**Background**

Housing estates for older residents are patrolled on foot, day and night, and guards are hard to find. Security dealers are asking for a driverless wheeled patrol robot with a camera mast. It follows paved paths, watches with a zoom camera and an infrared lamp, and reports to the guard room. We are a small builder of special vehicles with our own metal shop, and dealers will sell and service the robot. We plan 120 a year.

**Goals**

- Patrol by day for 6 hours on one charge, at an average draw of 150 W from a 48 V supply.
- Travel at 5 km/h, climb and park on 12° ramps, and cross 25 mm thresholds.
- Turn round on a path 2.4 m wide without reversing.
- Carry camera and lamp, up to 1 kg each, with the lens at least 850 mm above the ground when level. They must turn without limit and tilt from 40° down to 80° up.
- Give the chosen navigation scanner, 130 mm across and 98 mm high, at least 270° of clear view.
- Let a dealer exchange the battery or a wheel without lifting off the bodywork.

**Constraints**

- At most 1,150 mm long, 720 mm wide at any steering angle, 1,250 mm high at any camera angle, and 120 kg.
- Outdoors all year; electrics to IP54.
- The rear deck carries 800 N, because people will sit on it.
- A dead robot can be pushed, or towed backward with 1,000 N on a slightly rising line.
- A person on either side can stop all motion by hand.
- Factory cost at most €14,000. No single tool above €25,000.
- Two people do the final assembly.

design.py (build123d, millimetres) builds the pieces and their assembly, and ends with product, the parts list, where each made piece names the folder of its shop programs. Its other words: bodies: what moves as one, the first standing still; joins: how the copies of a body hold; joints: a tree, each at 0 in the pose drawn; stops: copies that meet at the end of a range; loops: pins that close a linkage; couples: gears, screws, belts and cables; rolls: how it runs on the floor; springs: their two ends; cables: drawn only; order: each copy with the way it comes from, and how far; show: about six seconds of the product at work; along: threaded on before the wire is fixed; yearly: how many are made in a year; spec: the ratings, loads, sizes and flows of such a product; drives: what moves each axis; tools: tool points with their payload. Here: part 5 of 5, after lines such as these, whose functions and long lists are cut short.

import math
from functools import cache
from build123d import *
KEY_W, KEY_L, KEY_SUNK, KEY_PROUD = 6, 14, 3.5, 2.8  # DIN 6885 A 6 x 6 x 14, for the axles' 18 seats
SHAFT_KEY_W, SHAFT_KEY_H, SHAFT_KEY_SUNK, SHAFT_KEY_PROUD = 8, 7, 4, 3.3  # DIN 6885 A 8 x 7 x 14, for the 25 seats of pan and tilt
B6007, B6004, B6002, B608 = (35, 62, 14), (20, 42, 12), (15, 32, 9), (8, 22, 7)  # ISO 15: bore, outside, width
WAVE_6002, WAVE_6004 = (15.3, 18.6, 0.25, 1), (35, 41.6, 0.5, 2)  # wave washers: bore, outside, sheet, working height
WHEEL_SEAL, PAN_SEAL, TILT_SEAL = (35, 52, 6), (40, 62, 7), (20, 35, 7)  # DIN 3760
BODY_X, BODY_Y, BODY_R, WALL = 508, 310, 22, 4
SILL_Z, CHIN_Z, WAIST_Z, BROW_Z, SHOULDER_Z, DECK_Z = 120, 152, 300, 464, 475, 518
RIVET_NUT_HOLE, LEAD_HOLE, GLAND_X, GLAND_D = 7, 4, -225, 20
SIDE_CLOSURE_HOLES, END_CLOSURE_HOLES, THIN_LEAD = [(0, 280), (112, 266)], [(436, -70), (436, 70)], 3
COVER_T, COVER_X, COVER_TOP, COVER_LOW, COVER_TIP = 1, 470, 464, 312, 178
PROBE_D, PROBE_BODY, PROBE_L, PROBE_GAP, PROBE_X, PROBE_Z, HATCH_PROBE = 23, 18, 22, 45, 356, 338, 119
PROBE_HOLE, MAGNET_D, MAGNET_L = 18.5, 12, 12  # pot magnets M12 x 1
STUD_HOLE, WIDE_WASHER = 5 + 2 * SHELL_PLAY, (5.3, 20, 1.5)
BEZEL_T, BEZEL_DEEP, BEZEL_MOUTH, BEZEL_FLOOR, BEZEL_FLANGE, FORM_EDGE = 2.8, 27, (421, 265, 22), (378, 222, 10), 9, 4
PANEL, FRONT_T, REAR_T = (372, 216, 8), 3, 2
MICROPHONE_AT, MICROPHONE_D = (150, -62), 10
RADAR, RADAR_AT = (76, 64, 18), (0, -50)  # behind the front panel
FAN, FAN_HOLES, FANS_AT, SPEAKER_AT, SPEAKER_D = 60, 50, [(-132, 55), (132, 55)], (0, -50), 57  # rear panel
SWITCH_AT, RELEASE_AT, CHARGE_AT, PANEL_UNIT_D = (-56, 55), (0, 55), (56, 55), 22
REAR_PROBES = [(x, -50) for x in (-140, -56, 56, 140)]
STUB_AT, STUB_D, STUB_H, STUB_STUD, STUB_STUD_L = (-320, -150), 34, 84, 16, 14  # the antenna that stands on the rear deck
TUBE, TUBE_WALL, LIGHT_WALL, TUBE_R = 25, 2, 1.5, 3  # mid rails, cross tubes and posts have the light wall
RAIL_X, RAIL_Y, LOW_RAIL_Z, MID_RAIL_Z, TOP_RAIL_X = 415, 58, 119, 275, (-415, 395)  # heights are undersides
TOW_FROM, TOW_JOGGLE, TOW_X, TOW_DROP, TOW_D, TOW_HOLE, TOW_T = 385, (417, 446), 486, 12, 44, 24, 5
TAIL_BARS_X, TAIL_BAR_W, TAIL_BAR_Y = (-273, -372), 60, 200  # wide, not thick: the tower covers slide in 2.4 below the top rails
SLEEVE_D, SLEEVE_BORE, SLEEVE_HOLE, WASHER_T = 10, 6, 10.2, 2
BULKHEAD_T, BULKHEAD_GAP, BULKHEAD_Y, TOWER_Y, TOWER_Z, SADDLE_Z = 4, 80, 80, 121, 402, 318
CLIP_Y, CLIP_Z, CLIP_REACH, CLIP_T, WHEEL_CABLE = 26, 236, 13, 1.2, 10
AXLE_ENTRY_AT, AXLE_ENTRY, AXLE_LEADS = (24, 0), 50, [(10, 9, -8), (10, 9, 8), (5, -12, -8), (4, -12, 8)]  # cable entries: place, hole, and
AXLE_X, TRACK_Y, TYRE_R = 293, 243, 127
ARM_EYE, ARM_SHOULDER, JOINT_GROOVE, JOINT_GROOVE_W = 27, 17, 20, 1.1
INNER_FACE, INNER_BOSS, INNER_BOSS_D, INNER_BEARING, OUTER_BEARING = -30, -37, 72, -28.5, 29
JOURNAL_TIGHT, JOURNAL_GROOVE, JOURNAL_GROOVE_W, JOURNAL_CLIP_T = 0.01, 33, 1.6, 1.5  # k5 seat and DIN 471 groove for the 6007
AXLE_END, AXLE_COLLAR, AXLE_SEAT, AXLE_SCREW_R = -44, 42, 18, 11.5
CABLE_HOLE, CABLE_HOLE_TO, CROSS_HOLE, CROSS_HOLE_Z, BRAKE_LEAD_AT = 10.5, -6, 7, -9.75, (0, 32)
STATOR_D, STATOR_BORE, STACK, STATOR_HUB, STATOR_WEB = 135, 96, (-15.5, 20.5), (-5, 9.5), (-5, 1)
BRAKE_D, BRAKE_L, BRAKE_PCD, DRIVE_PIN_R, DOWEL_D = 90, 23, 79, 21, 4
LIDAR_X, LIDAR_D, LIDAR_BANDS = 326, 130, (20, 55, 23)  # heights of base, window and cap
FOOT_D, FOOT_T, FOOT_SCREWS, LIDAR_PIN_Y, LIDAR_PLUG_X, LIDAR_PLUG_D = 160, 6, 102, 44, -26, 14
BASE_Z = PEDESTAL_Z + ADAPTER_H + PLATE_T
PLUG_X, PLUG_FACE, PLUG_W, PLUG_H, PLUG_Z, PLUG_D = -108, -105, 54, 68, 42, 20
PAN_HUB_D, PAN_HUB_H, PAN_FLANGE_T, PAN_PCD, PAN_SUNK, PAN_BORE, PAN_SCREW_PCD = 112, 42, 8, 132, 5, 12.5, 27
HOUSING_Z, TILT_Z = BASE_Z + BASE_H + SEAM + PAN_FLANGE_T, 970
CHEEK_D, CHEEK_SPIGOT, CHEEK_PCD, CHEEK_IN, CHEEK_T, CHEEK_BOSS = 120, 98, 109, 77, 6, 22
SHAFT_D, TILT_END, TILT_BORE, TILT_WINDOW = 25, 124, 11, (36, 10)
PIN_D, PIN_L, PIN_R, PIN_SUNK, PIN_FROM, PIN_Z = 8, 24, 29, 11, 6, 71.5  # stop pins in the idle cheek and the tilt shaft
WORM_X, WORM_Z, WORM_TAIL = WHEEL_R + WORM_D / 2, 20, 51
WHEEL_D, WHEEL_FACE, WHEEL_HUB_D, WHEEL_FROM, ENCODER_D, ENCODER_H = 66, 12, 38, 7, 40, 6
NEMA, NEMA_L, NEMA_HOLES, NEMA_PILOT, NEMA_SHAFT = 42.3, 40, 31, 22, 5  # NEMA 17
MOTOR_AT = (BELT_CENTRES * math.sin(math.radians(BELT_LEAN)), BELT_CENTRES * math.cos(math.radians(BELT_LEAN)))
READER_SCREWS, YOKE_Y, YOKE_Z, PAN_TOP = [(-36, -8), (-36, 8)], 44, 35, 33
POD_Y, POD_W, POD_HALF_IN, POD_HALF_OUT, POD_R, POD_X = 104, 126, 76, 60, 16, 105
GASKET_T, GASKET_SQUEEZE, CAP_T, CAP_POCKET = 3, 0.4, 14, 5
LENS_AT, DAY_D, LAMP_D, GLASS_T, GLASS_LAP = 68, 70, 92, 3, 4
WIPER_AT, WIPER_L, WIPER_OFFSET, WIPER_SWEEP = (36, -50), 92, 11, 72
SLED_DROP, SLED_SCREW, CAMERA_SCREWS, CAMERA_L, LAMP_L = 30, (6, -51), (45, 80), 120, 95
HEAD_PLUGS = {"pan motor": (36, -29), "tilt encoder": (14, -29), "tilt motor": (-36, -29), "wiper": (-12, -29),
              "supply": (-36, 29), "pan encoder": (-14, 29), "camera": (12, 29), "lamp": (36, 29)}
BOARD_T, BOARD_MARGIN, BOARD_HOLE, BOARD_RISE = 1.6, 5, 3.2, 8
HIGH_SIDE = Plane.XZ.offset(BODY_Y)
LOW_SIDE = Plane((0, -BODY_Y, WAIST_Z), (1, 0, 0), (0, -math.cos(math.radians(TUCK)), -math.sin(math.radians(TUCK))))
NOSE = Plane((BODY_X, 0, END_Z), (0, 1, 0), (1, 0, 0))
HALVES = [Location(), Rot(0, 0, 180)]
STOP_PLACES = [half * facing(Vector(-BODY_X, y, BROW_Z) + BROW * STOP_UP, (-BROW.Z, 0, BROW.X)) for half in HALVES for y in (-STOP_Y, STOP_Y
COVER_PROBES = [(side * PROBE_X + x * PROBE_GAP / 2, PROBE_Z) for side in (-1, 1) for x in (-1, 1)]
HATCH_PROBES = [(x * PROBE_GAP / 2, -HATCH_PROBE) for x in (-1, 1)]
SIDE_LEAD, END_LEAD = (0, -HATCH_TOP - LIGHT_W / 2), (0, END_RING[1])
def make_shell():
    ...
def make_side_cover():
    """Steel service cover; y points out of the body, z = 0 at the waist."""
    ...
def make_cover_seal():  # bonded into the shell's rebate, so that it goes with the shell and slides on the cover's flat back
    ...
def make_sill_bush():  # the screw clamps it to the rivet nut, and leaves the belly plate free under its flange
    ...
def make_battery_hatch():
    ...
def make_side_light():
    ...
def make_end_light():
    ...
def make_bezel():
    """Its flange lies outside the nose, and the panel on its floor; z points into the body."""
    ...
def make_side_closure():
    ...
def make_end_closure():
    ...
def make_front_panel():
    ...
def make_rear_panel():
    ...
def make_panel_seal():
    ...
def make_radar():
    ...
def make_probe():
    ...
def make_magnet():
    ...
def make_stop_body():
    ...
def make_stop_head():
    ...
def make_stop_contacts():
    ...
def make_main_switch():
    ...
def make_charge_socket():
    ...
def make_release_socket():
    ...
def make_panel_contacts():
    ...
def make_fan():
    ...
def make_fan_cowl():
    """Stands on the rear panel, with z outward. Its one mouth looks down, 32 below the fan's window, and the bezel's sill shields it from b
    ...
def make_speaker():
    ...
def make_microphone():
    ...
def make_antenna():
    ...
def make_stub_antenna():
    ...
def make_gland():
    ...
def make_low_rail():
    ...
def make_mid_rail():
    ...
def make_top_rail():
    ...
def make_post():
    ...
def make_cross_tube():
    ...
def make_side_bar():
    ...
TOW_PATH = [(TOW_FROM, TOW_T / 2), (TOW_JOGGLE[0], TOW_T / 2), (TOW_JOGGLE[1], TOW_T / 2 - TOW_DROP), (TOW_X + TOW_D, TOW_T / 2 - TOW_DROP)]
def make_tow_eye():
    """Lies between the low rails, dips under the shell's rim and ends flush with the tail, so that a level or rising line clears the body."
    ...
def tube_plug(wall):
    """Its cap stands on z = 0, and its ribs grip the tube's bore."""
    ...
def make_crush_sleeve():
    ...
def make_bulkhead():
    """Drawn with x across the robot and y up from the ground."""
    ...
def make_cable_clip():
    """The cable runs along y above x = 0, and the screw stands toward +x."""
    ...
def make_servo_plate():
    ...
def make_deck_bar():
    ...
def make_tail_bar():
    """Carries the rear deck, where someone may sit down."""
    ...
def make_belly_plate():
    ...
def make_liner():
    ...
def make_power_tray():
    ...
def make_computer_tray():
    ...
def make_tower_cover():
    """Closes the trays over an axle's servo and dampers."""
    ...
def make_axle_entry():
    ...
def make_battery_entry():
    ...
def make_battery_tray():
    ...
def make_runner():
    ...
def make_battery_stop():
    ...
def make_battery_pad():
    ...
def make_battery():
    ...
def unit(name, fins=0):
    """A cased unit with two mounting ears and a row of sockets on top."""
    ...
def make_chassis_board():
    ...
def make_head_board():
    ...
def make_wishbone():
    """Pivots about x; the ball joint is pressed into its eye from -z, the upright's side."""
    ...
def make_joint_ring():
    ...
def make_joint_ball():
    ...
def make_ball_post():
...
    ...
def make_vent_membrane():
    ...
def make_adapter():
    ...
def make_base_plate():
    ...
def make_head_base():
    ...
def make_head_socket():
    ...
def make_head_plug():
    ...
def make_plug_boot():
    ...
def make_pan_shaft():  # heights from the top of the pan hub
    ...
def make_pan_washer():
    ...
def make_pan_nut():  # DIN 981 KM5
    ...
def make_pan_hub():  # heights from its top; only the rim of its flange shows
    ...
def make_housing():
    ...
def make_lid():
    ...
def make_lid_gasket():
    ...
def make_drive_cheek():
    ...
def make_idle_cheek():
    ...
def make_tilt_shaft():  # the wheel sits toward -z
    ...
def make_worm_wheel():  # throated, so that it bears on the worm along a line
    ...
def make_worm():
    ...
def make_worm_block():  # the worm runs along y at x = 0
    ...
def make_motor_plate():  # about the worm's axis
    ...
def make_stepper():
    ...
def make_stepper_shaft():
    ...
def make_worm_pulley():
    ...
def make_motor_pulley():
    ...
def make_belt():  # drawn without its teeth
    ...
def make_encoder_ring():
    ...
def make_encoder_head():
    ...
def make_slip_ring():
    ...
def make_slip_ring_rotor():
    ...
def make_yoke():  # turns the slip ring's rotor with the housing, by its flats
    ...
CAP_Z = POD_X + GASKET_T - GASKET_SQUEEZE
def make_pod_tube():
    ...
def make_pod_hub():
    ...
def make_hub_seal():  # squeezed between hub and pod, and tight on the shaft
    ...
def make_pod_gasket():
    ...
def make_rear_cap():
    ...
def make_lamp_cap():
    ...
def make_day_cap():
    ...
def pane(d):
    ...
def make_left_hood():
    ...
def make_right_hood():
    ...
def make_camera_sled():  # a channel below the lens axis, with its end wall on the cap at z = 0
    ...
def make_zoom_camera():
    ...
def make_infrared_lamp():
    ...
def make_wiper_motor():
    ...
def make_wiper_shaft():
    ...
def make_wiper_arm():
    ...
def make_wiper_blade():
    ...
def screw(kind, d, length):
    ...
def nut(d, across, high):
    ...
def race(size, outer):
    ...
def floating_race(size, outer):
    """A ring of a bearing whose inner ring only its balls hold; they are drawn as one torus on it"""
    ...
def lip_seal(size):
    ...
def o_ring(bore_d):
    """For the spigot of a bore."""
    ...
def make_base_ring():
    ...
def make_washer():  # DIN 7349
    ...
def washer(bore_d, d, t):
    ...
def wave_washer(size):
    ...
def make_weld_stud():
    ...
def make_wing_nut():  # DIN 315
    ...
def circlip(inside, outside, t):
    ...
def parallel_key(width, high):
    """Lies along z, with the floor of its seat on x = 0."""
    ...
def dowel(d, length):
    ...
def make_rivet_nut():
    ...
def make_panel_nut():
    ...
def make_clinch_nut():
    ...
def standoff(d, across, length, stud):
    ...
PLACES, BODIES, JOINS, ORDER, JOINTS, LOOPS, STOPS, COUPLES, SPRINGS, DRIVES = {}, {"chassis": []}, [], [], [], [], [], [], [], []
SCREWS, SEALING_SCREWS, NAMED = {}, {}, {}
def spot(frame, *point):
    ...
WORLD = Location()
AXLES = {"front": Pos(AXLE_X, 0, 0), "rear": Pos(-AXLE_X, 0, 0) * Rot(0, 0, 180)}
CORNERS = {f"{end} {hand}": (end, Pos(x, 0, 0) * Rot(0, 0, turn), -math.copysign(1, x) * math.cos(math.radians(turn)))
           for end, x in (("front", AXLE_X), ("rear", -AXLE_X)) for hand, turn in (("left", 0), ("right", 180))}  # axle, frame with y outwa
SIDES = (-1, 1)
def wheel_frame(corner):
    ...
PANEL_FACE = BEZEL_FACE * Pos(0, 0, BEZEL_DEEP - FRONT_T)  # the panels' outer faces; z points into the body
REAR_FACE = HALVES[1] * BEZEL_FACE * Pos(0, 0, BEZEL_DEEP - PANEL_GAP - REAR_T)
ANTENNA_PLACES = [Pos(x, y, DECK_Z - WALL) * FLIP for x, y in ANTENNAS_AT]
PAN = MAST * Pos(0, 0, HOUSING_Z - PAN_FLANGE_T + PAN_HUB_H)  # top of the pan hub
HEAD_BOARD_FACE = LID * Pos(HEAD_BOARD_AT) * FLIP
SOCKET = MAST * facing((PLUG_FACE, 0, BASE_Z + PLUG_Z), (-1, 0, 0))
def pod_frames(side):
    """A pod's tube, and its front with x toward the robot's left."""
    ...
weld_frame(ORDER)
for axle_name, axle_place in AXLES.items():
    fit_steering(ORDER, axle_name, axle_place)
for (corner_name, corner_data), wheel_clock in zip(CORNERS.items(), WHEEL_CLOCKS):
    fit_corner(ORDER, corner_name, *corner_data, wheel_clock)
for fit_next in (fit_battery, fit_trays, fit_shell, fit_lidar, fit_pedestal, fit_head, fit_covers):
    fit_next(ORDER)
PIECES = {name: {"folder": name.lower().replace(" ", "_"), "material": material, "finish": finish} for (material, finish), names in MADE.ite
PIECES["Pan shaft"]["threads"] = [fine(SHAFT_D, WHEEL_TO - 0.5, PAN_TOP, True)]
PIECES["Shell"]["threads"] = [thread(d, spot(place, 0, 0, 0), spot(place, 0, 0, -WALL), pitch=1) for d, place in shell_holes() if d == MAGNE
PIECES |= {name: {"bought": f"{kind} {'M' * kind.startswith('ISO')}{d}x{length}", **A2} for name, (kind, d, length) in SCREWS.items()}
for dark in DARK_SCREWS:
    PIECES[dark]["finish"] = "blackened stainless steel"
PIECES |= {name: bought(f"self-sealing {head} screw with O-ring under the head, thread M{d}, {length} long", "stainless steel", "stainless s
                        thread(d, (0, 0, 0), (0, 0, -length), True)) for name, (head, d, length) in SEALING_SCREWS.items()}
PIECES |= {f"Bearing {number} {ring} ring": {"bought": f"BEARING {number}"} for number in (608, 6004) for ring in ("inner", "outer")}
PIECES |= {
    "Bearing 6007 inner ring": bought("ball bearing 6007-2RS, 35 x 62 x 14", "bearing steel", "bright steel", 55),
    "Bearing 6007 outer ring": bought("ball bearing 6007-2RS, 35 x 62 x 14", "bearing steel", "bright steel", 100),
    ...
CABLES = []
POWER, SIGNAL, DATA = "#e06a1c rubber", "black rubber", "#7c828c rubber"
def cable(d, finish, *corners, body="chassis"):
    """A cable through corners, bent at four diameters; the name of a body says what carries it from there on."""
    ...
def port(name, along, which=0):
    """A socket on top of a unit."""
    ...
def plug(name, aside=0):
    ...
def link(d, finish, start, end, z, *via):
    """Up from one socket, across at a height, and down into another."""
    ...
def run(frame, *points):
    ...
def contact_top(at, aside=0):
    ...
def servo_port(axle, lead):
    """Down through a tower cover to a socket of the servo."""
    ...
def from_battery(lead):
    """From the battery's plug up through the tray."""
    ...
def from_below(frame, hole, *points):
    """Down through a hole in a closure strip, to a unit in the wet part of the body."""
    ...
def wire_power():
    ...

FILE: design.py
def wire_wheels():
    for k, (name, (end, corner, inward)) in enumerate(CORNERS.items()):
        hub, body, clip = wheel_frame(corner), f"{name} upright", -inward * (BULKHEAD_GAP / 2 + BULKHEAD_T + CLIP_T + WHEEL_CABLE / 2)
        loop, entry = clip - 24 * inward, (-inward * (AXLE_ENTRY_AT[0] + AXLE_LEADS[0][1]), AXLE_LEADS[1][2])
        socket, level = port("Wheel driver", (52 - 22 * (k % 2 == 0)) * (1 - 2 * (k > 1)), k // 2), 446 + 12 * (k % 2 == k // 2)
        riser = run(corner, (loop, 108, 192), (clip, CLIP_Y, 192), (clip, CLIP_Y, 335), (*entry, 385), (*entry, level))
        cable(WHEEL_CABLE, SIGNAL, *run(corner, (0, TRACK_Y - 24, TYRE_R), (0, 140, TYRE_R), (loop, 108, TYRE_R)), "chassis", *riser, (*socket[:2], level), socket, body=body)
        out = lambda x, side, *rest: run(hub, (x, side, -24), (x, side, CROSS_HOLE_Z), *rest)
        for x in (-2.1, 0, 2.1):  # phases
            cable(2.1, POWER, *out(x, -1.1, (x, -30, CROSS_HOLE_Z), (5 * x, -STATOR_BORE / 2 + abs(x) / 2, CROSS_HOLE_Z)), body=body)
        cable(2, SIGNAL, *out(-2, 1.1, (-2, 26, CROSS_HOLE_Z), (-20, STATOR_BORE / 2 - 4.4, CROSS_HOLE_Z)), body=body)  # Hall sensors
        cable(2, SIGNAL, *out(0, 1.1, (*BRAKE_LEAD_AT, CROSS_HOLE_Z), (*BRAKE_LEAD_AT, STATOR_WEB[1])), body=body)
        cable(2, SIGNAL, *out(2, 1.1, (2, 30, CROSS_HOLE_Z), (INNER_BOSS_D / 2, 22, CROSS_HOLE_Z), (INNER_BOSS_D / 2, 6, CROSS_HOLE_Z)), body=body)  # encoder


def wire_safety():
    stops = [[spot(place, *point) for point in ((side * 8, 0, -47), (side * 8, 0, -72))] for place in STOP_PLACES for side in SIDES]
    link(5, POWER, port("Safety relay", -26), stops[0][::-1], stops[0][1][2], (20, -262), (-400, -262))
    cable(5, POWER, *stops[1], *stops[2][::-1])
    cable(5, POWER, *stops[3], (-400, 262, 432), (400, 262, 432), *stops[5][::-1])  # along the left side to the front buttons
    cable(5, POWER, *stops[4], *stops[6][::-1])
    for k in (0, 1):
        link(4, SIGNAL, port("Safety relay", -18 + 7 * k), port("Contactor", -6 + 12 * k, k), 424 - 6 * k)
    link(4, POWER, port("Safety relay", 4), plug("stop"), 408)
    link(3, SIGNAL, plug("contactor"), port("Safety relay", 18), 402)
    link(4, POWER, port("Reserve battery", -30), contact_top(RELEASE_AT, -8), 440, (-200, 30), (-400, 30))
    link(4, POWER, contact_top(RELEASE_AT, 8), plug("release"), 446, (-400, 100), (-180, 245))


def wire_control():
    link(4, DATA, plug("computer"), port("Computer", 62), 420)
    link(5, DATA, plug("front drive"), port("Wheel driver", -30, 0), 425, (200, 60), (200, -140))
    link(5, DATA, plug("rear drive"), port("Wheel driver", 30, 1), 474, (-60, 10), (-215, 10))
    for k, end in enumerate(AXLES):
        link(4, DATA, port("Wheel driver", 0, k), servo_port(end, 3), 426)
    for k, (x, y) in enumerate(FANS_AT):
        link(3, SIGNAL, plug("fans", 4 * k - 2), spot(REAR_FACE, x, y + FAN / 2, 15), 436 + 5 * k, (-426, 215), (-426, 1.2 * spot(REAR_FACE, x, y, 0)[1]))
    for k, half in enumerate(HALVES):
        aside, side = 4 * k - 2, half * Rot(0, 0, 180)
        light = run(half * LOW_SIDE.location * Pos(SIDE_LEAD), (0, 0, -14), (0, 0, 0))
        link(3, SIGNAL, plug("side lights", aside), from_below(side, SIDE_CLOSURE_HOLES[0], *light), 476 if k == 0 else 400)
        lead = run(half * NOSE.location * Pos(END_LEAD), (0, 0, -60), (0, 0, BEZEL_T))
        link(3, SIGNAL, plug("end lights", aside), lead, lead[0][2], *([(100, 120), (20, -20), (-380, -20)] if k else [(380, 60)]))
        high = [run(half * HIGH_SIDE.location, (x + dx, z, COVER_T - PROBE_L), (x + dx, z, -PROBE_L - 20)) for x, z in COVER_PROBES[::-1] for dx in (4, -4)]
        low = [run(half * LOW_SIDE.location, (x + dx, z, COVER_T - PROBE_L), (x + dx, z, -PROBE_L - 12)) for x, z in HATCH_PROBES for dx in (-4, 4)]
        link(3, DATA, plug("probes", aside), high[0][::-1], *((473, (230, 100)) if k == 0 else (412,)))
        for a, b in (high[1:3], high[3:5], high[5:7], low[1:3]):
            cable(3, DATA, *a, *b[::-1])  # from probe to probe
        x, y, _ = spot(side, *SIDE_CLOSURE_HOLES[1], 0)
        cable(3, DATA, *high[7], (high[7][1][0], y, PROBE_Z + 30), (x, y, PROBE_Z + 30), (x, y, low[0][1][2]), *low[0][::-1])
    rear = [run(REAR_FACE, (x + dx, y, PROBE_L), (x + dx, y, PROBE_L + 20)) for x, y in REAR_PROBES[::-1] for dx in (4, -4)]
    link(3, DATA, plug("rear probes"), from_below(HALVES[1], END_CLOSURE_HOLES[0], *rear[0][::-1]), 418, (-200, 110), (-400, 110))
    for k in (1, 3, 5):
        cable(3, DATA, *rear[k], *rear[k + 1][::-1])


def wire_computer():
    link(5, DATA, port("Computer", -62), port("Ethernet switch", 30), 424)
    link(5, DATA, port("Ethernet switch", 10), port("Router", -25), 456, (-215, 240), (200, 240))
    link(3, DATA, from_battery(2), port("Computer", 30), 446)
    link(3, DATA, port("Computer", 46), port("Inertial unit", 0), 432)
    for hole, along, at, back in zip(END_CLOSURE_HOLES, (12, 0), (MICROPHONE_AT, RADAR_AT), (5, RADAR[2])):
        link(3, DATA, port("Computer", along), from_below(WORLD, hole, *run(PANEL_FACE * Pos(*at, FRONT_T + back), (0, 0, 14), (0, 0, 0))), 466 + along / 2, (60, along - 26), (400, along - 26))
    link(3, DATA, port("Computer", -42), from_below(HALVES[1], END_CLOSURE_HOLES[1], *run(REAR_FACE * Pos(*SPEAKER_AT, REAR_T), (0, 0, 45), (0, 0, 24))), 414, (-200, 120), (-428, 120))
    for place, along, via in zip(ANTENNA_PLACES, (0, 20), ([], [(230, 130)])):
        link(3, SIGNAL, port("Router", along), spot(place, 0, 0, 6), 470, *via)
    link(6, DATA, port("Ethernet switch", -10), (LIDAR_X + LIDAR_PLUG_X, 0, DECK_Z - WALL), 464, (-200, 100), (200, 100))
    link(3, SIGNAL, port("Router", 40), (*STUB_AT, DECK_Z - STUB_STUD_L), 478, (215, -105))
    cable(10, SIGNAL, spot(SOCKET, 0, 0, 100), (-262, 0, BASE_Z + PLUG_Z), (-304, 0, 745), (-296, 0, 655), (GLAND_X, 0, 578), (GLAND_X, 0, 490))
    link(5, DATA, (GLAND_X, 2, 490), port("Ethernet switch", -40), 436)  # below the gland, the head's cable parts into Ethernet and two supplies
    link(3, SIGNAL, (GLAND_X - 2, -2, 490), port("Fuse block 24 V", 18), 458, (-100, -15), (100, -100))
    link(3, POWER, (GLAND_X + 2, -2, 490), port("Safety relay", -4), 452)


def wire_head():
    def head(d, *corners, body="turret"):
        cable(d, SIGNAL, *[c if isinstance(c, str) else spot(PAN, *c) for c in corners], body=body)

    def up(name, z):
        """Up into a plug of the head board."""
        x, y, top = spot(PAN.inverse() * HEAD_BOARD_FACE, *HEAD_PLUGS[name], BOARD_RISE + BOARD_T)
        return [(x, y, z), (x, y, top)]

    level, axis = BASE_Z + PLUG_Z - PAN.position.Z, TILT_Z - PAN.position.Z
    head(4, (0, 0, PAN_TOP - 24), (0, 0, level), (PLUG_FACE + 9, 0, level), body="chassis")
    head(3, (0, 0, PAN_TOP + 8), (0, 0, 54), *up("supply", 54))
    head(3, (WORM_X + MOTOR_AT[0], 4, WORM_Z + MOTOR_AT[1] + NEMA / 2), (WORM_X + MOTOR_AT[0], 4, 98), *up("pan motor", 112))
    head(3, (-WORM_X - MOTOR_AT[0] - 8, CHEEK_IN - WORM_Z - MOTOR_AT[1] - NEMA / 2, 75), (-WORM_X - MOTOR_AT[0] - 8, -24, 75), (-44, -24, 100), *up("tilt motor", 112))
    head(2, (-31, 0, ENCODER_H + 1), (-37, 0, 22), (-45, -50, 34), (-45, -55, 112), *up("pan encoder", 112))
    head(2, (41, CHEEK_IN - 3.5, axis), (54, CHEEK_IN - 3.5, axis), (50, 60, 112), *up("tilt encoder", 112))
    inside, lens, rear = POD_Y + 33, POD_Y + LENS_AT, CAP_Z + CAP_POCKET
    for name, d, side, rise, ends in (("camera", 3, -1, 2.2, [(-45, -lens, axis), (rear - CAMERA_L, -lens, axis)]), ("lamp", 3, 1, -2.2, [(-20, lens, axis - 10), (rear - LAMP_L, lens, axis - 10)]),
                                      ("wiper", 3, -1, -2.2, [(-20, -POD_Y - WIPER_AT[0], axis + WIPER_AT[1]), (rear - 48, -POD_Y - WIPER_AT[0], axis + WIPER_AT[1])])):
        z, mouth = axis + rise, -TILT_WINDOW[0] / 2 - (side < 0) * 4
        head(d, *up(name, 104 + 2 * rise)[::-1], (-24, -48, 100 + 2 * rise), "pods", (-24, mouth - side * 10, z), (0, mouth + side * 4, z), (0, side * inside, z), (ends[0][0], side * inside, z), *ends)


# Supply rails, and what each one feeds:
# 48 V, 40 A from the battery's own fuse, through main switch and fuse block (2 x 4 mm2).
#   Charging, 10 A (2 x 1.5 mm2): socket, ideal diode, then a 15 A fuse right above the battery's plug. The diode keeps the socket's pins dead, whatever the main switch does.
#   Through two contactors in series, and then the drive fuse block: two dual wheel drivers (20 A fuses, 2 x 2.5 mm2) and two steering servos
#   (5 A, 8 A peak; 7.5 A fuses, 2 x 1 mm2) with their own drivers and encoders. Direct: both converters (7.5 A fuses, 2 x 1 mm2).
#   Each wheel cable has three phases of 2.5 mm2 (8 A, 19 A peak) and eleven thin cores for Hall sensors, encoder and brake.
#   The computer holds each driver to 20 A and the sum to 40 A; full wheel torque is only asked at low speed, where little is drawn from the battery.
# 24 V, 10 A from its converter, through its fuse block: 7.5 A for the chassis board, and 2 A each for the safety relay with the contactors' coils,
#   the Ethernet switch with the lidar (0.5 A), the head's logic (0.8 A), the head's drives (1.5 A) and the reserve battery's charger.
#   The chassis board (fuse 5 A) switches four brakes (2.5 A to release, then pulsed, by way of the drive cables), two fans, four light rings
#   and the safety relay's enable input, and reads the sixteen probes on RS-485; CAN joins computer, board, battery, radar, wheel drivers and servos.
#   Each of its five bus plugs has a TVS array.
#   Both 24 V feeds of the head and Ethernet pass the slip ring (two rings for minus) to the head board: logic, two encoders, camera and lamp
#   hang on the one (fuse 1 A), and the two stepper drivers (1.5 A a coil) and the wiper on the other (fuse 1.6 A).
# Stop: each button opens both channels of the safety relay, which finds a short between them and reads back both contactors' mirror contacts.
#   Its four outputs feed the two contactors, the brakes and the head's drives, so any button cuts all nine drives and sets the brakes.
# Release: while the switch on the hand lead, plugged into the rear panel, is held, the reserve battery lifts the brakes through diodes, past relay and controller,
#   so that a dead robot can be pushed, or pulled by the tow eye at its tail; the drives stay off.
# 12 V, 10 A from its converter: computer (4 A, with inertial unit, radar, microphone and speaker) and router (0.7 A, three antennas).
# The controller always steers the two axles equally and against each other.
# The radar watches the ground ahead, and four probes the ground astern, where the lidar can't see.
# The wheel cables are potted into the axles, and the harness is tied to the frame's tubes every 200; potting and ties aren't drawn
for wire_next in (wire_power, wire_wheels, wire_safety, wire_control, wire_computer, wire_head):
    wire_next()


if __name__ == "__main__":
    assembly = Compound(children=[
        *[place * make_low_rail() for place in PLACES["Low rail"]],  # Low rail
        *[place * make_crush_sleeve() for place in PLACES["Crush sleeve"]],  # Crush sleeve
        *[place * make_tow_eye() for place in PLACES["Tow eye"]],  # Tow eye
        *[place * make_bulkhead() for place in PLACES["Bulkhead"]],  # Bulkhead
        *[place * make_mid_rail() for place in PLACES["Mid rail"]],  # Mid rail
        *[place * make_servo_plate() for place in PLACES["Servo plate"]],  # Servo plate
        *[place * make_cross_tube() for place in PLACES["Cross tube"]],  # Cross tube
        *[place * make_side_bar() for place in PLACES["Side bar"]],  # Side bar
        *[place * make_post() for place in PLACES["Post"]],  # Post
        *[place * make_top_rail() for place in PLACES["Top rail"]],  # Top rail
        *[place * make_deck_bar() for place in PLACES["Deck bar"]],  # Deck bar
        *[place * make_tail_bar() for place in PLACES["Tail bar"]],  # Tail bar
        *[place * tube_plug(TUBE_WALL) for place in PLACES["Low rail plug"]],  # Low rail plug
        *[place * tube_plug(LIGHT_WALL) for place in PLACES["Mid rail plug"]],  # Mid rail plug
        *[place * make_pillar() for place in PLACES["Pillar"]],  # Pillar
        *[place * screw("ISO4762", 8, 20) for place in PLACES["Cap screw M8x20"]],  # Cap screw M8x20
        *[place * make_crank() for place in PLACES["Crank"]],  # Crank
        *[place * make_servo() for place in PLACES["Steering servo"]],  # Steering servo
        *[place * make_servo_shaft() for place in PLACES["Steering servo shaft"]],  # Steering servo shaft
        *[place * screw("ISO4762", 5, 12) for place in PLACES["Cap screw M5x12"]],  # Cap screw M5x12
        *[place * screw("ISO4026", 5, 8) for place in PLACES["Set screw M5x8"]],  # Set screw M5x8
        *[place * make_cable_clip() for place in PLACES["Cable clip"]],  # Cable clip
        *[place * screw("ISO4762", 4, 8) for place in PLACES["Cap screw M4x8"]],  # Cap screw M4x8
        *[place * make_wishbone() for place in PLACES["Wishbone"]],  # Wishbone
        *[place * make_bush() for place in PLACES["Pivot bush"]],  # Pivot bush
        *[place * make_joint_ring() for place in PLACES["Ball joint ring"]],  # Ball joint ring
        *[place * make_joint_ball() for place in PLACES["Ball joint ball"]],  # Ball joint ball

        *[place * circlip(16.6, JOINT_GROOVE, 1) for place in PLACES["Ball joint circlip"]],  # Ball joint circlip
        *[place * washer(10.5, 20, WASHER_T) for place in PLACES["Pivot washer"]],  # Pivot washer
        *[place * make_pivot_bolt() for place in PLACES["Pivot bolt"]],  # Pivot bolt
        *[place * nut(8, 13, 9.2) for place in PLACES["Pivot nut"]],  # Pivot nut
        *[place * make_damper_body() for place in PLACES["Damper body"]],  # Damper body
        *[place * make_damper_rod() for place in PLACES["Damper rod"]],  # Damper rod
        *[place * make_damper_buffer() for place in PLACES["Damper buffer"]],  # Damper buffer
        *[place * make_spring() for place in PLACES["Spring"]],  # Spring
        *[place * make_spring_seat() for place in PLACES["Spring seat"]],  # Spring seat
        *[place * make_damper_spacer() for place in PLACES["Damper spacer"]],  # Damper spacer
        *[place * make_shoulder_screw() for place in PLACES["Shoulder screw"]],  # Shoulder screw
        *[place * make_axle() for place in PLACES["Axle"]],  # Axle
        *[place * parallel_key(KEY_W, KEY_W) for place in PLACES["Key"]],  # Key
        *[place * make_stator() for place in PLACES["Wheel stator"]],  # Wheel stator
        *[place * circlip(AXLE_SEAT - 1, 22, 1.2) for place in PLACES["Axle circlip"]],  # Axle circlip
        *[place * make_wheel_encoder_head() for place in PLACES["Wheel encoder head"]],  # Wheel encoder head
        *[place * make_brake() for place in PLACES["Wheel brake"]],  # Wheel brake
        *[place * make_brake_disc() for place in PLACES["Wheel brake disc"]],  # Wheel brake disc
        *[place * screw("ISO4762", 4, 30) for place in PLACES["Cap screw M4x30"]],  # Cap screw M4x30
        *[place * wave_washer(WAVE_6002) for place in PLACES["Wheel wave washer"]],  # Wheel wave washer
        *[place * make_inner_cover() for place in PLACES["Inner cover"]],  # Inner cover
        *[place * race(B6007, False) for place in PLACES["Bearing 6007 C3 inner ring"]],  # Bearing 6007 C3 inner ring
        *[place * race(B6007, True) for place in PLACES["Bearing 6007 C3 outer ring"]],  # Bearing 6007 C3 outer ring
        *[place * lip_seal(WHEEL_SEAL) for place in PLACES["Wheel seal"]],  # Wheel seal
        *[place * circlip(JOURNAL_GROOVE, 40, JOURNAL_CLIP_T) for place in PLACES["Journal circlip"]],  # Journal circlip
        *[place * make_wheel_encoder_ring() for place in PLACES["Wheel encoder ring"]],  # Wheel encoder ring
        *[place * make_rim() for place in PLACES["Rim"]],  # Rim
        *[place * make_magnet_ring() for place in PLACES["Wheel magnet ring"]],  # Wheel magnet ring
        *[place * screw("ISO4762", 5, 16) for place in PLACES["Cap screw M5x16"]],  # Cap screw M5x16
        *[place * make_hub_cover() for place in PLACES["Hub cover"]],  # Hub cover
        *[place * floating_race(B6002, False) for place in PLACES["Bearing 6002 inner ring"]],  # Bearing 6002 inner ring
        *[place * floating_race(B6002, True) for place in PLACES["Bearing 6002 outer ring"]],  # Bearing 6002 outer ring
        *[place * dowel(DOWEL_D, 12) for place in PLACES["Dowel"]],  # Dowel
        *[place * make_tyre() for place in PLACES["Tyre"]],  # Tyre
        *[place * make_upright() for place in PLACES["Upright"]],  # Upright
        *[place * make_ball_post() for place in PLACES["Ball post"]],  # Ball post
        *[place * screw("ISO4762", 6, 20) for place in PLACES["Cap screw M6x20"]],  # Cap screw M6x20
        *[place * make_steering_arm() for place in PLACES["Steering arm"]],  # Steering arm
        *[place * screw("ISO4762", 6, 30) for place in PLACES["Cap screw M6x30"]],  # Cap screw M6x30
        *[place * screw("ISO4762", 8, 40) for place in PLACES["Cap screw M8x40"]],  # Cap screw M8x40
        *[place * make_tie_rod() for place in PLACES["Tie rod"]],  # Tie rod
        *[place * make_ball_spacer() for place in PLACES["Ball spacer"]],  # Ball spacer
        *[place * make_rod_end() for place in PLACES["Rod end"]],  # Rod end
        *[place * make_rod_end_ball() for place in PLACES["Rod end ball"]],  # Rod end ball
        *[place * nut(8, 13, 4) for place in PLACES["Lock nut M8"]],  # Lock nut M8
        *[place * screw("ISO4762", 8, 30) for place in PLACES["Cap screw M8x30"]],  # Cap screw M8x30
        *[place * screw("ISO4762", 8, 35) for place in PLACES["Cap screw M8x35"]],  # Cap screw M8x35
        *[place * make_battery_tray() for place in PLACES["Battery tray"]],  # Battery tray
        *[place * make_clinch_nut() for place in PLACES["Clinch nut"]],  # Clinch nut
        *[place * make_runner() for place in PLACES["Runner"]],  # Runner
        *[place * make_belly_plate() for place in PLACES["Belly plate"]],  # Belly plate
        *[place * screw("TAPPING", 4.8, 13) for place in PLACES["Tapping screw 4.8x13"]],  # Tapping screw 4.8x13
        *[place * screw("TAPPING", 4.2, 38) for place in PLACES["Tapping screw 4.2x38"]],  # Tapping screw 4.2x38
        *[place * make_battery() for place in PLACES["Battery"]],  # Battery
        *[place * make_battery_stop() for place in PLACES["Battery stop"]],  # Battery stop
        *[place * make_battery_pad() for place in PLACES["Battery pad"]],  # Battery pad
        *[place * screw("ISO4762", 5, 8) for place in PLACES["Cap screw M5x8"]],  # Cap screw M5x8
        *[place * make_power_tray() for place in PLACES["Power tray"]],  # Power tray
        *[place * unit("Wheel driver", 9) for place in PLACES["Wheel driver"]],  # Wheel driver
        *[place * unit("Fuse block") for place in PLACES["Fuse block"]],  # Fuse block
        *[place * unit("Contactor") for place in PLACES["Contactor"]],  # Contactor
        *[place * unit("Drive fuse block") for place in PLACES["Drive fuse block"]],  # Drive fuse block
        *[place * unit("Safety relay") for place in PLACES["Safety relay"]],  # Safety relay
        *[place * unit("Charge fuse") for place in PLACES["Charge fuse"]],  # Charge fuse
        *[place * unit("Charge diode") for place in PLACES["Charge diode"]],  # Charge diode
        *[place * unit("Fuse block 24 V") for place in PLACES["Fuse block 24 V"]],  # Fuse block 24 V
        *[place * unit("Converter 24 V", 7) for place in PLACES["Converter 24 V"]],  # Converter 24 V
        *[place * unit("Converter 12 V", 7) for place in PLACES["Converter 12 V"]],  # Converter 12 V
        *[place * make_liner() for place in PLACES["Liner"]],  # Liner
        *[place * make_washer() for place in PLACES["Washer"]],  # Washer
        *[place * screw("ISO4762", 5, 35) for place in PLACES["Cap screw M5x35"]],  # Cap screw M5x35
        *[place * make_computer_tray() for place in PLACES["Computer tray"]],  # Computer tray
        *[place * unit("Computer", 12) for place in PLACES["Computer"]],  # Computer
        *[place * unit("Router") for place in PLACES["Router"]],  # Router
        *[place * unit("Ethernet switch") for place in PLACES["Ethernet switch"]],  # Ethernet switch
        *[place * unit("Inertial unit") for place in PLACES["Inertial unit"]],  # Inertial unit
        *[place * unit("Reserve battery") for place in PLACES["Reserve battery"]],  # Reserve battery
        *[place * standoff(3, 5.5, BOARD_RISE, 6) for place in PLACES["Standoff M3x8"]],  # Standoff M3x8
        *[place * make_chassis_board() for place in PLACES["Chassis board"]],  # Chassis board
        *[place * screw("ISO4762", 3, 6) for place in PLACES["Cap screw M3x6"]],  # Cap screw M3x6
        *[place * make_battery_entry() for place in PLACES["Battery cable entry"]],  # Battery cable entry
        *[place * make_tower_cover() for place in PLACES["Tower cover"]],  # Tower cover
        *[place * make_axle_entry() for place in PLACES["Axle cable entry"]],  # Axle cable entry
        *[place * make_shell() for place in PLACES["Shell"]],  # Shell
        *[place * make_rivet_nut() for place in PLACES["Rivet nut"]],  # Rivet nut
        *[place * make_magnet() for place in PLACES["Magnet"]],  # Magnet
        *[place * nut(MAGNET_D, 18, 6) for place in PLACES["Magnet nut"]],  # Magnet nut
        *[place * make_side_light() for place in PLACES["Side light"]],  # Side light
        *[place * make_side_closure() for place in PLACES["Side closure"]],  # Side closure
        *[place * make_bezel() for place in PLACES["Bezel"]],  # Bezel
        *[place * screw("WOOD", 3, 12) for place in PLACES["Chipboard screw 3x12"]],  # Chipboard screw 3x12
        *[place * make_end_light() for place in PLACES["End light"]],  # End light
        *[place * make_end_closure() for place in PLACES["End closure"]],  # End closure
        *[place * make_front_panel() for place in PLACES["Front panel"]],  # Front panel
        *[place * make_microphone() for place in PLACES["Microphone"]],  # Microphone
        *[place * make_radar() for place in PLACES["Radar"]],  # Radar
        *[place * make_panel_nut() for place in PLACES["Panel nut"]],  # Panel nut
        *[place * make_panel_seal() for place in PLACES["Panel seal"]],  # Panel seal
        *[place * make_rear_panel() for place in PLACES["Rear panel"]],  # Rear panel
        *[place * make_fan() for place in PLACES["Fan"]],  # Fan
        *[place * make_fan_cowl() for place in PLACES["Fan cowl"]],  # Fan cowl
        *[place * make_speaker() for place in PLACES["Speaker"]],  # Speaker
        *[place * make_main_switch() for place in PLACES["Main switch"]],  # Main switch
        *[place * make_panel_contacts() for place in PLACES["Main switch contacts"]],  # Main switch contacts
        *[place * make_release_socket() for place in PLACES["Release socket"]],  # Release socket
        *[place * make_panel_contacts() for place in PLACES["Release socket contacts"]],  # Release socket contacts
        *[place * make_charge_socket() for place in PLACES["Charge socket"]],  # Charge socket
        *[place * make_panel_contacts() for place in PLACES["Charge socket contacts"]],  # Charge socket contacts
        *[place * make_probe() for place in PLACES["Ultrasonic probe"]],  # Ultrasonic probe
        *[place * nut(PROBE_BODY, 22, 4) for place in PLACES["Probe nut"]],  # Probe nut
        *[place * screw("ISO7380", 4, 16) for place in PLACES["Button screw M4x16"]],  # Button screw M4x16
        *[place * make_stop_body() for place in PLACES["Stop button"]],  # Stop button
        *[place * make_stop_head() for place in PLACES["Stop button head"]],  # Stop button head
        *[place * make_stop_contacts() for place in PLACES["Stop button contacts"]],  # Stop button contacts
        *[place * make_antenna() for place in PLACES["Antenna"]],  # Antenna
        *[place * make_gland() for place in PLACES["Cable gland"]],  # Cable gland
        *[place * nut(GLAND_D, 24, 4) for place in PLACES["Gland nut"]],  # Gland nut
        *[place * make_stub_antenna() for place in PLACES["Stub antenna"]],  # Stub antenna
        *[place * nut(STUB_STUD, 22, 4) for place in PLACES["Antenna nut"]],  # Antenna nut
        *[place * make_sill_bush() for place in PLACES["Sill bush"]],  # Sill bush
        *[place * screw("ISO7380", 5, 20) for place in PLACES["Button screw M5x20"]],  # Button screw M5x20
        *[place * make_foot_spacer() for place in PLACES["Foot spacer"]],  # Foot spacer
        *[place * make_lidar_gasket() for place in PLACES["Lidar gasket"]],  # Lidar gasket
        *[place * make_lidar_plate() for place in PLACES["Lidar plate"]],  # Lidar plate
        *[place * screw("ISO10642", 5, 20) for place in PLACES["Countersunk screw M5x20"]],  # Countersunk screw M5x20
        *[place * make_lidar_foot() for place in PLACES["Lidar foot"]],  # Lidar foot
        *[place * make_lidar_base() for place in PLACES["Lidar base"]],  # Lidar base
        *[place * make_lidar_window() for place in PLACES["Lidar window"]],  # Lidar window
        *[place * make_lidar_cap() for place in PLACES["Lidar cap"]],  # Lidar cap
        *[place * screw("ISO7380", 6, 12) for place in PLACES["Button screw M6x12"]],  # Button screw M6x12
        *[place * screw("ISO7380", 5, 12) for place in PLACES["Button screw M5x12"]],  # Button screw M5x12
        *[place * make_pedestal_seal() for place in PLACES["Pedestal seal"]],  # Pedestal seal
        *[place * make_pedestal_wrap() for place in PLACES["Pedestal wrap"]],  # Pedestal wrap
        *[place * make_pedestal_top() for place in PLACES["Pedestal top"]],  # Pedestal top
        *[place * make_vent_membrane() for place in PLACES["Vent membrane"]],  # Vent membrane
        *[place * make_adapter() for place in PLACES["Adapter"]],  # Adapter
        *[place * screw("ISO4762", 5, 16) for place in PLACES["Sealing screw M5x16"]],  # Sealing screw M5x16
        *[place * screw("ISO7380", 8, 20) for place in PLACES["Sealing screw M8x20"]],  # Sealing screw M8x20
        *[place * make_base_plate() for place in PLACES["Base plate"]],  # Base plate
        *[place * make_base_ring() for place in PLACES["Base O-ring"]],  # Base O-ring
        *[place * screw("ISO10642", 5, 16) for place in PLACES["Countersunk screw M5x16"]],  # Countersunk screw M5x16
        *[place * make_housing() for place in PLACES["Housing"]],  # Housing
        *[place * make_pan_hub() for place in PLACES["Pan hub"]],  # Pan hub
        *[place * race(B6007, False) for place in PLACES["Bearing 6007 inner ring"]],  # Bearing 6007 inner ring
        *[place * race(B6007, True) for place in PLACES["Bearing 6007 outer ring"]],  # Bearing 6007 outer ring
        *[place * circlip(55, 65, 2) for place in PLACES["Pan circlip"]],  # Pan circlip
        *[place * lip_seal(PAN_SEAL) for place in PLACES["Pan seal"]],  # Pan seal
        *[place * o_ring(PAN_HUB_D) for place in PLACES["Pan O-ring"]],  # Pan O-ring
        *[place * make_encoder_head() for place in PLACES["Encoder head"]],  # Encoder head
        *[place * screw("ISO4762", 3, 12) for place in PLACES["Cap screw M3x12"]],  # Cap screw M3x12
        *[place * standoff(4, 7, YOKE_Z, 6) for place in PLACES["Standoff M4x35"]],  # Standoff M4x35
        *[place * make_pan_shaft() for place in PLACES["Pan shaft"]],  # Pan shaft
        *[place * make_pan_washer() for place in PLACES["Pan washer"]],  # Pan washer
        *[place * make_encoder_ring() for place in PLACES["Encoder ring"]],  # Encoder ring
        *[place * parallel_key(SHAFT_KEY_W, SHAFT_KEY_H) for place in PLACES["Shaft key"]],  # Shaft key
        *[place * make_worm_wheel() for place in PLACES["Worm wheel"]],  # Worm wheel
        *[place * make_pan_nut() for place in PLACES["Pan nut"]],  # Pan nut
        *[place * make_slip_ring() for place in PLACES["Slip ring"]],  # Slip ring
        *[place * make_slip_ring_rotor() for place in PLACES["Slip ring rotor"]],  # Slip ring rotor
        *[place * make_yoke() for place in PLACES["Yoke"]],  # Yoke
        *[place * make_drive_cheek() for place in PLACES["Drive cheek"]],  # Drive cheek
        *[place * race(B6004, False) for place in PLACES["Bearing 6004 inner ring"]],  # Bearing 6004 inner ring
        *[place * race(B6004, True) for place in PLACES["Bearing 6004 outer ring"]],  # Bearing 6004 outer ring
        *[place * lip_seal(TILT_SEAL) for place in PLACES["Tilt seal"]],  # Tilt seal
        *[place * o_ring(CHEEK_SPIGOT) for place in PLACES["Cheek O-ring"]],  # Cheek O-ring
        *[place * screw("ISO4762", 4, 12) for place in PLACES["Cap screw M4x12"]],  # Cap screw M4x12
        *[place * make_tilt_shaft() for place in PLACES["Tilt shaft"]],  # Tilt shaft
        *[place * dowel(PIN_D, PIN_L) for place in PLACES["Stop pin"]],  # Stop pin
        *[place * circlip(23.9, 30, 1.2) for place in PLACES["Tilt circlip"]],  # Tilt circlip
        *[place * make_idle_cheek() for place in PLACES["Idle cheek"]],  # Idle cheek
        *[place * wave_washer(WAVE_6004) for place in PLACES["Tilt wave washer"]],  # Tilt wave washer
        *[place * make_worm_block() for place in PLACES["Worm block"]],  # Worm block
        *[place * make_worm() for place in PLACES["Worm"]],  # Worm
        *[place * race(B608, False) for place in PLACES["Bearing 608 inner ring"]],  # Bearing 608 inner ring
        *[place * race(B608, True) for place in PLACES["Bearing 608 outer ring"]],  # Bearing 608 outer ring
        *[place * make_motor_plate() for place in PLACES["Motor plate"]],  # Motor plate
        *[place * screw("ISO4762", 3, 8) for place in PLACES["Cap screw M3x8"]],  # Cap screw M3x8
        *[place * make_stepper() for place in PLACES["Stepper motor"]],  # Stepper motor
        *[place * make_stepper_shaft() for place in PLACES["Stepper shaft"]],  # Stepper shaft
        *[place * make_worm_pulley() for place in PLACES["Worm pulley"]],  # Worm pulley
        *[place * screw("ISO4026", 4, 5) for place in PLACES["Set screw M4x5"]],  # Set screw M4x5
        *[place * make_motor_pulley() for place in PLACES["Motor pulley"]],  # Motor pulley
        *[place * make_belt() for place in PLACES["Belt"]],  # Belt
        *[place * screw("ISO4762", 5, 20) for place in PLACES["Sealing screw M5x20"]],  # Sealing screw M5x20
        *[place * make_lid() for place in PLACES["Lid"]],  # Lid
        *[place * make_head_board() for place in PLACES["Head board"]],  # Head board
        *[place * make_lid_gasket() for place in PLACES["Lid gasket"]],  # Lid gasket
        *[place * screw("ISO4762", 4, 16) for place in PLACES["Cap screw M4x16"]],  # Cap screw M4x16
        *[place * make_head_base() for place in PLACES["Head base"]],  # Head base
        *[place * screw("ISO4762", 5, 20) for place in PLACES["Cap screw M5x20"]],  # Cap screw M5x20
        *[place * make_head_socket() for place in PLACES["Head socket"]],  # Head socket
        *[place * make_pod_tube() for place in PLACES["Pod tube"]],  # Pod tube
        *[place * make_hub_seal() for place in PLACES["Hub seal"]],  # Hub seal
        *[place * make_pod_hub() for place in PLACES["Pod hub"]],  # Pod hub
        *[place * screw("ISO4762", 4, 10) for place in PLACES["Sealing screw M4x10"]],  # Sealing screw M4x10
        *[place * screw("ISO4026", 6, 10) for place in PLACES["Set screw M6x10"]],  # Set screw M6x10
        *[place * make_day_cap() for place in PLACES["Day cap"]],  # Day cap
        *[place * make_camera_sled() for place in PLACES["Camera sled"]],  # Camera sled
        *[place * make_zoom_camera() for place in PLACES["Zoom camera"]],  # Zoom camera
        *[place * pane(DAY_D) for place in PLACES["Camera window"]],  # Camera window
        *[place * make_wiper_motor() for place in PLACES["Wiper motor"]],  # Wiper motor
        *[place * make_wiper_shaft() for place in PLACES["Wiper shaft"]],  # Wiper shaft
        *[place * make_wiper_arm() for place in PLACES["Wiper arm"]],  # Wiper arm
        *[place * make_wiper_blade() for place in PLACES["Wiper blade"]],  # Wiper blade
        *[place * make_pod_gasket() for place in PLACES["Pod gasket"]],  # Pod gasket
        *[place * make_rear_cap() for place in PLACES["Rear cap"]],  # Rear cap
        *[place * screw("ISO4762", 4, 20) for place in PLACES["Cap screw M4x20"]],  # Cap screw M4x20
        *[place * make_right_hood() for place in PLACES["Right hood"]],  # Right hood
        *[place * screw("ISO7380", 4, 8) for place in PLACES["Button screw M4x8"]],  # Button screw M4x8
        *[place * make_lamp_cap() for place in PLACES["Lamp cap"]],  # Lamp cap
        *[place * make_infrared_lamp() for place in PLACES["Infrared lamp"]],  # Infrared lamp
        *[place * pane(LAMP_D) for place in PLACES["Lamp window"]],  # Lamp window
        *[place * make_left_hood() for place in PLACES["Left hood"]],  # Left hood
        *[place * screw("ISO4762", 6, 25) for place in PLACES["Cap screw M6x25"]],  # Cap screw M6x25
        *[place * nut(6, 10, 7) for place in PLACES["Lock nut M6"]],  # Lock nut M6
        *[place * make_head_plug() for place in PLACES["Head plug"]],  # Head plug
        *[place * make_plug_boot() for place in PLACES["Head plug boot"]],  # Head plug boot
        *[place * make_side_cover() for place in PLACES["Side cover"]],  # Side cover
        *[place * make_cover_seal() for place in PLACES["Cover seal"]],  # Cover seal
        *[place * make_weld_stud() for place in PLACES["Weld stud"]],  # Weld stud
        *[place * washer(*WIDE_WASHER) for place in PLACES["Wide washer"]],  # Wide washer
        *[place * make_wing_nut() for place in PLACES["Wing nut"]],  # Wing nut
        *[place * make_battery_hatch() for place in PLACES["Battery hatch"]],  # Battery hatch
    ])

product = {
    "name": "Four-wheel patrol robot with pan-tilt head",
    "yearly": 120,
    "pieces": PIECES,
    "bodies": BODIES,
    "joins": JOINS,
    "joints": JOINTS,
    "loops": LOOPS,
    "stops": STOPS,
    "couples": COUPLES,
    "springs": SPRINGS,
    "drives": DRIVES,
    "tools": [{"on": NAMED[side, "camera"], "at": spot(pod_frames(side)[1], side * LENS_AT, 0, CAP_Z + CAP_T), "payload_kg": 1} for side in SIDES],
    "rolls": {"along": [1, 0, 0], "wheels": [[f"{name} wheel", NAMED[name, "tyre"]] for name in CORNERS]},
    "cables": CABLES,
    "order": ORDER,
    "show": [
        {"move": {"roll": 500, "pan": -50, "tilt": -15}, "seconds": 1.6},
        {"move": {"front steering": 25, "rear steering": -25, "pan": 70, "tilt": 45, "wiper": WIPER_SWEEP}, "seconds": 2},
        {"light": True, "seconds": 0.4},
        {"move": {"front steering": -25, "rear steering": 25, "pan": 0, "tilt": -30, "wiper": 0}, "seconds": 1.6},
        {"move": {"front steering": 0, "rear steering": 0, "tilt": 0, "roll": 900}, "seconds": 1.4},
    ],
    # The mass is an estimate; power and hours are those of a patrol by day. The bay above the trays, the head, and each electric unit outside them are sealed
    "spec": {"size": [2 * BODY_X, 2 * BODY_Y, 1050], "grams": 118000, "volts": 48, "watts": 150, "ip": 54, "run_hours": 6,
             "loads": [{"on": "Tow eye-1", "newtons": 1000, "way": [-1, 0, 0.3], "at": spot(HALVES[1], TOW_X + TOW_HOLE / 2, 0, LOW_RAIL_Z + TUBE_R + TOW_PATH[-1][1])},
                       {"on": "Tail bar-1", "newtons": 800, "way": [0, 0, -1], "at": [TAIL_BARS_X[0], 0, DECK_Z - WALL]}]},
}
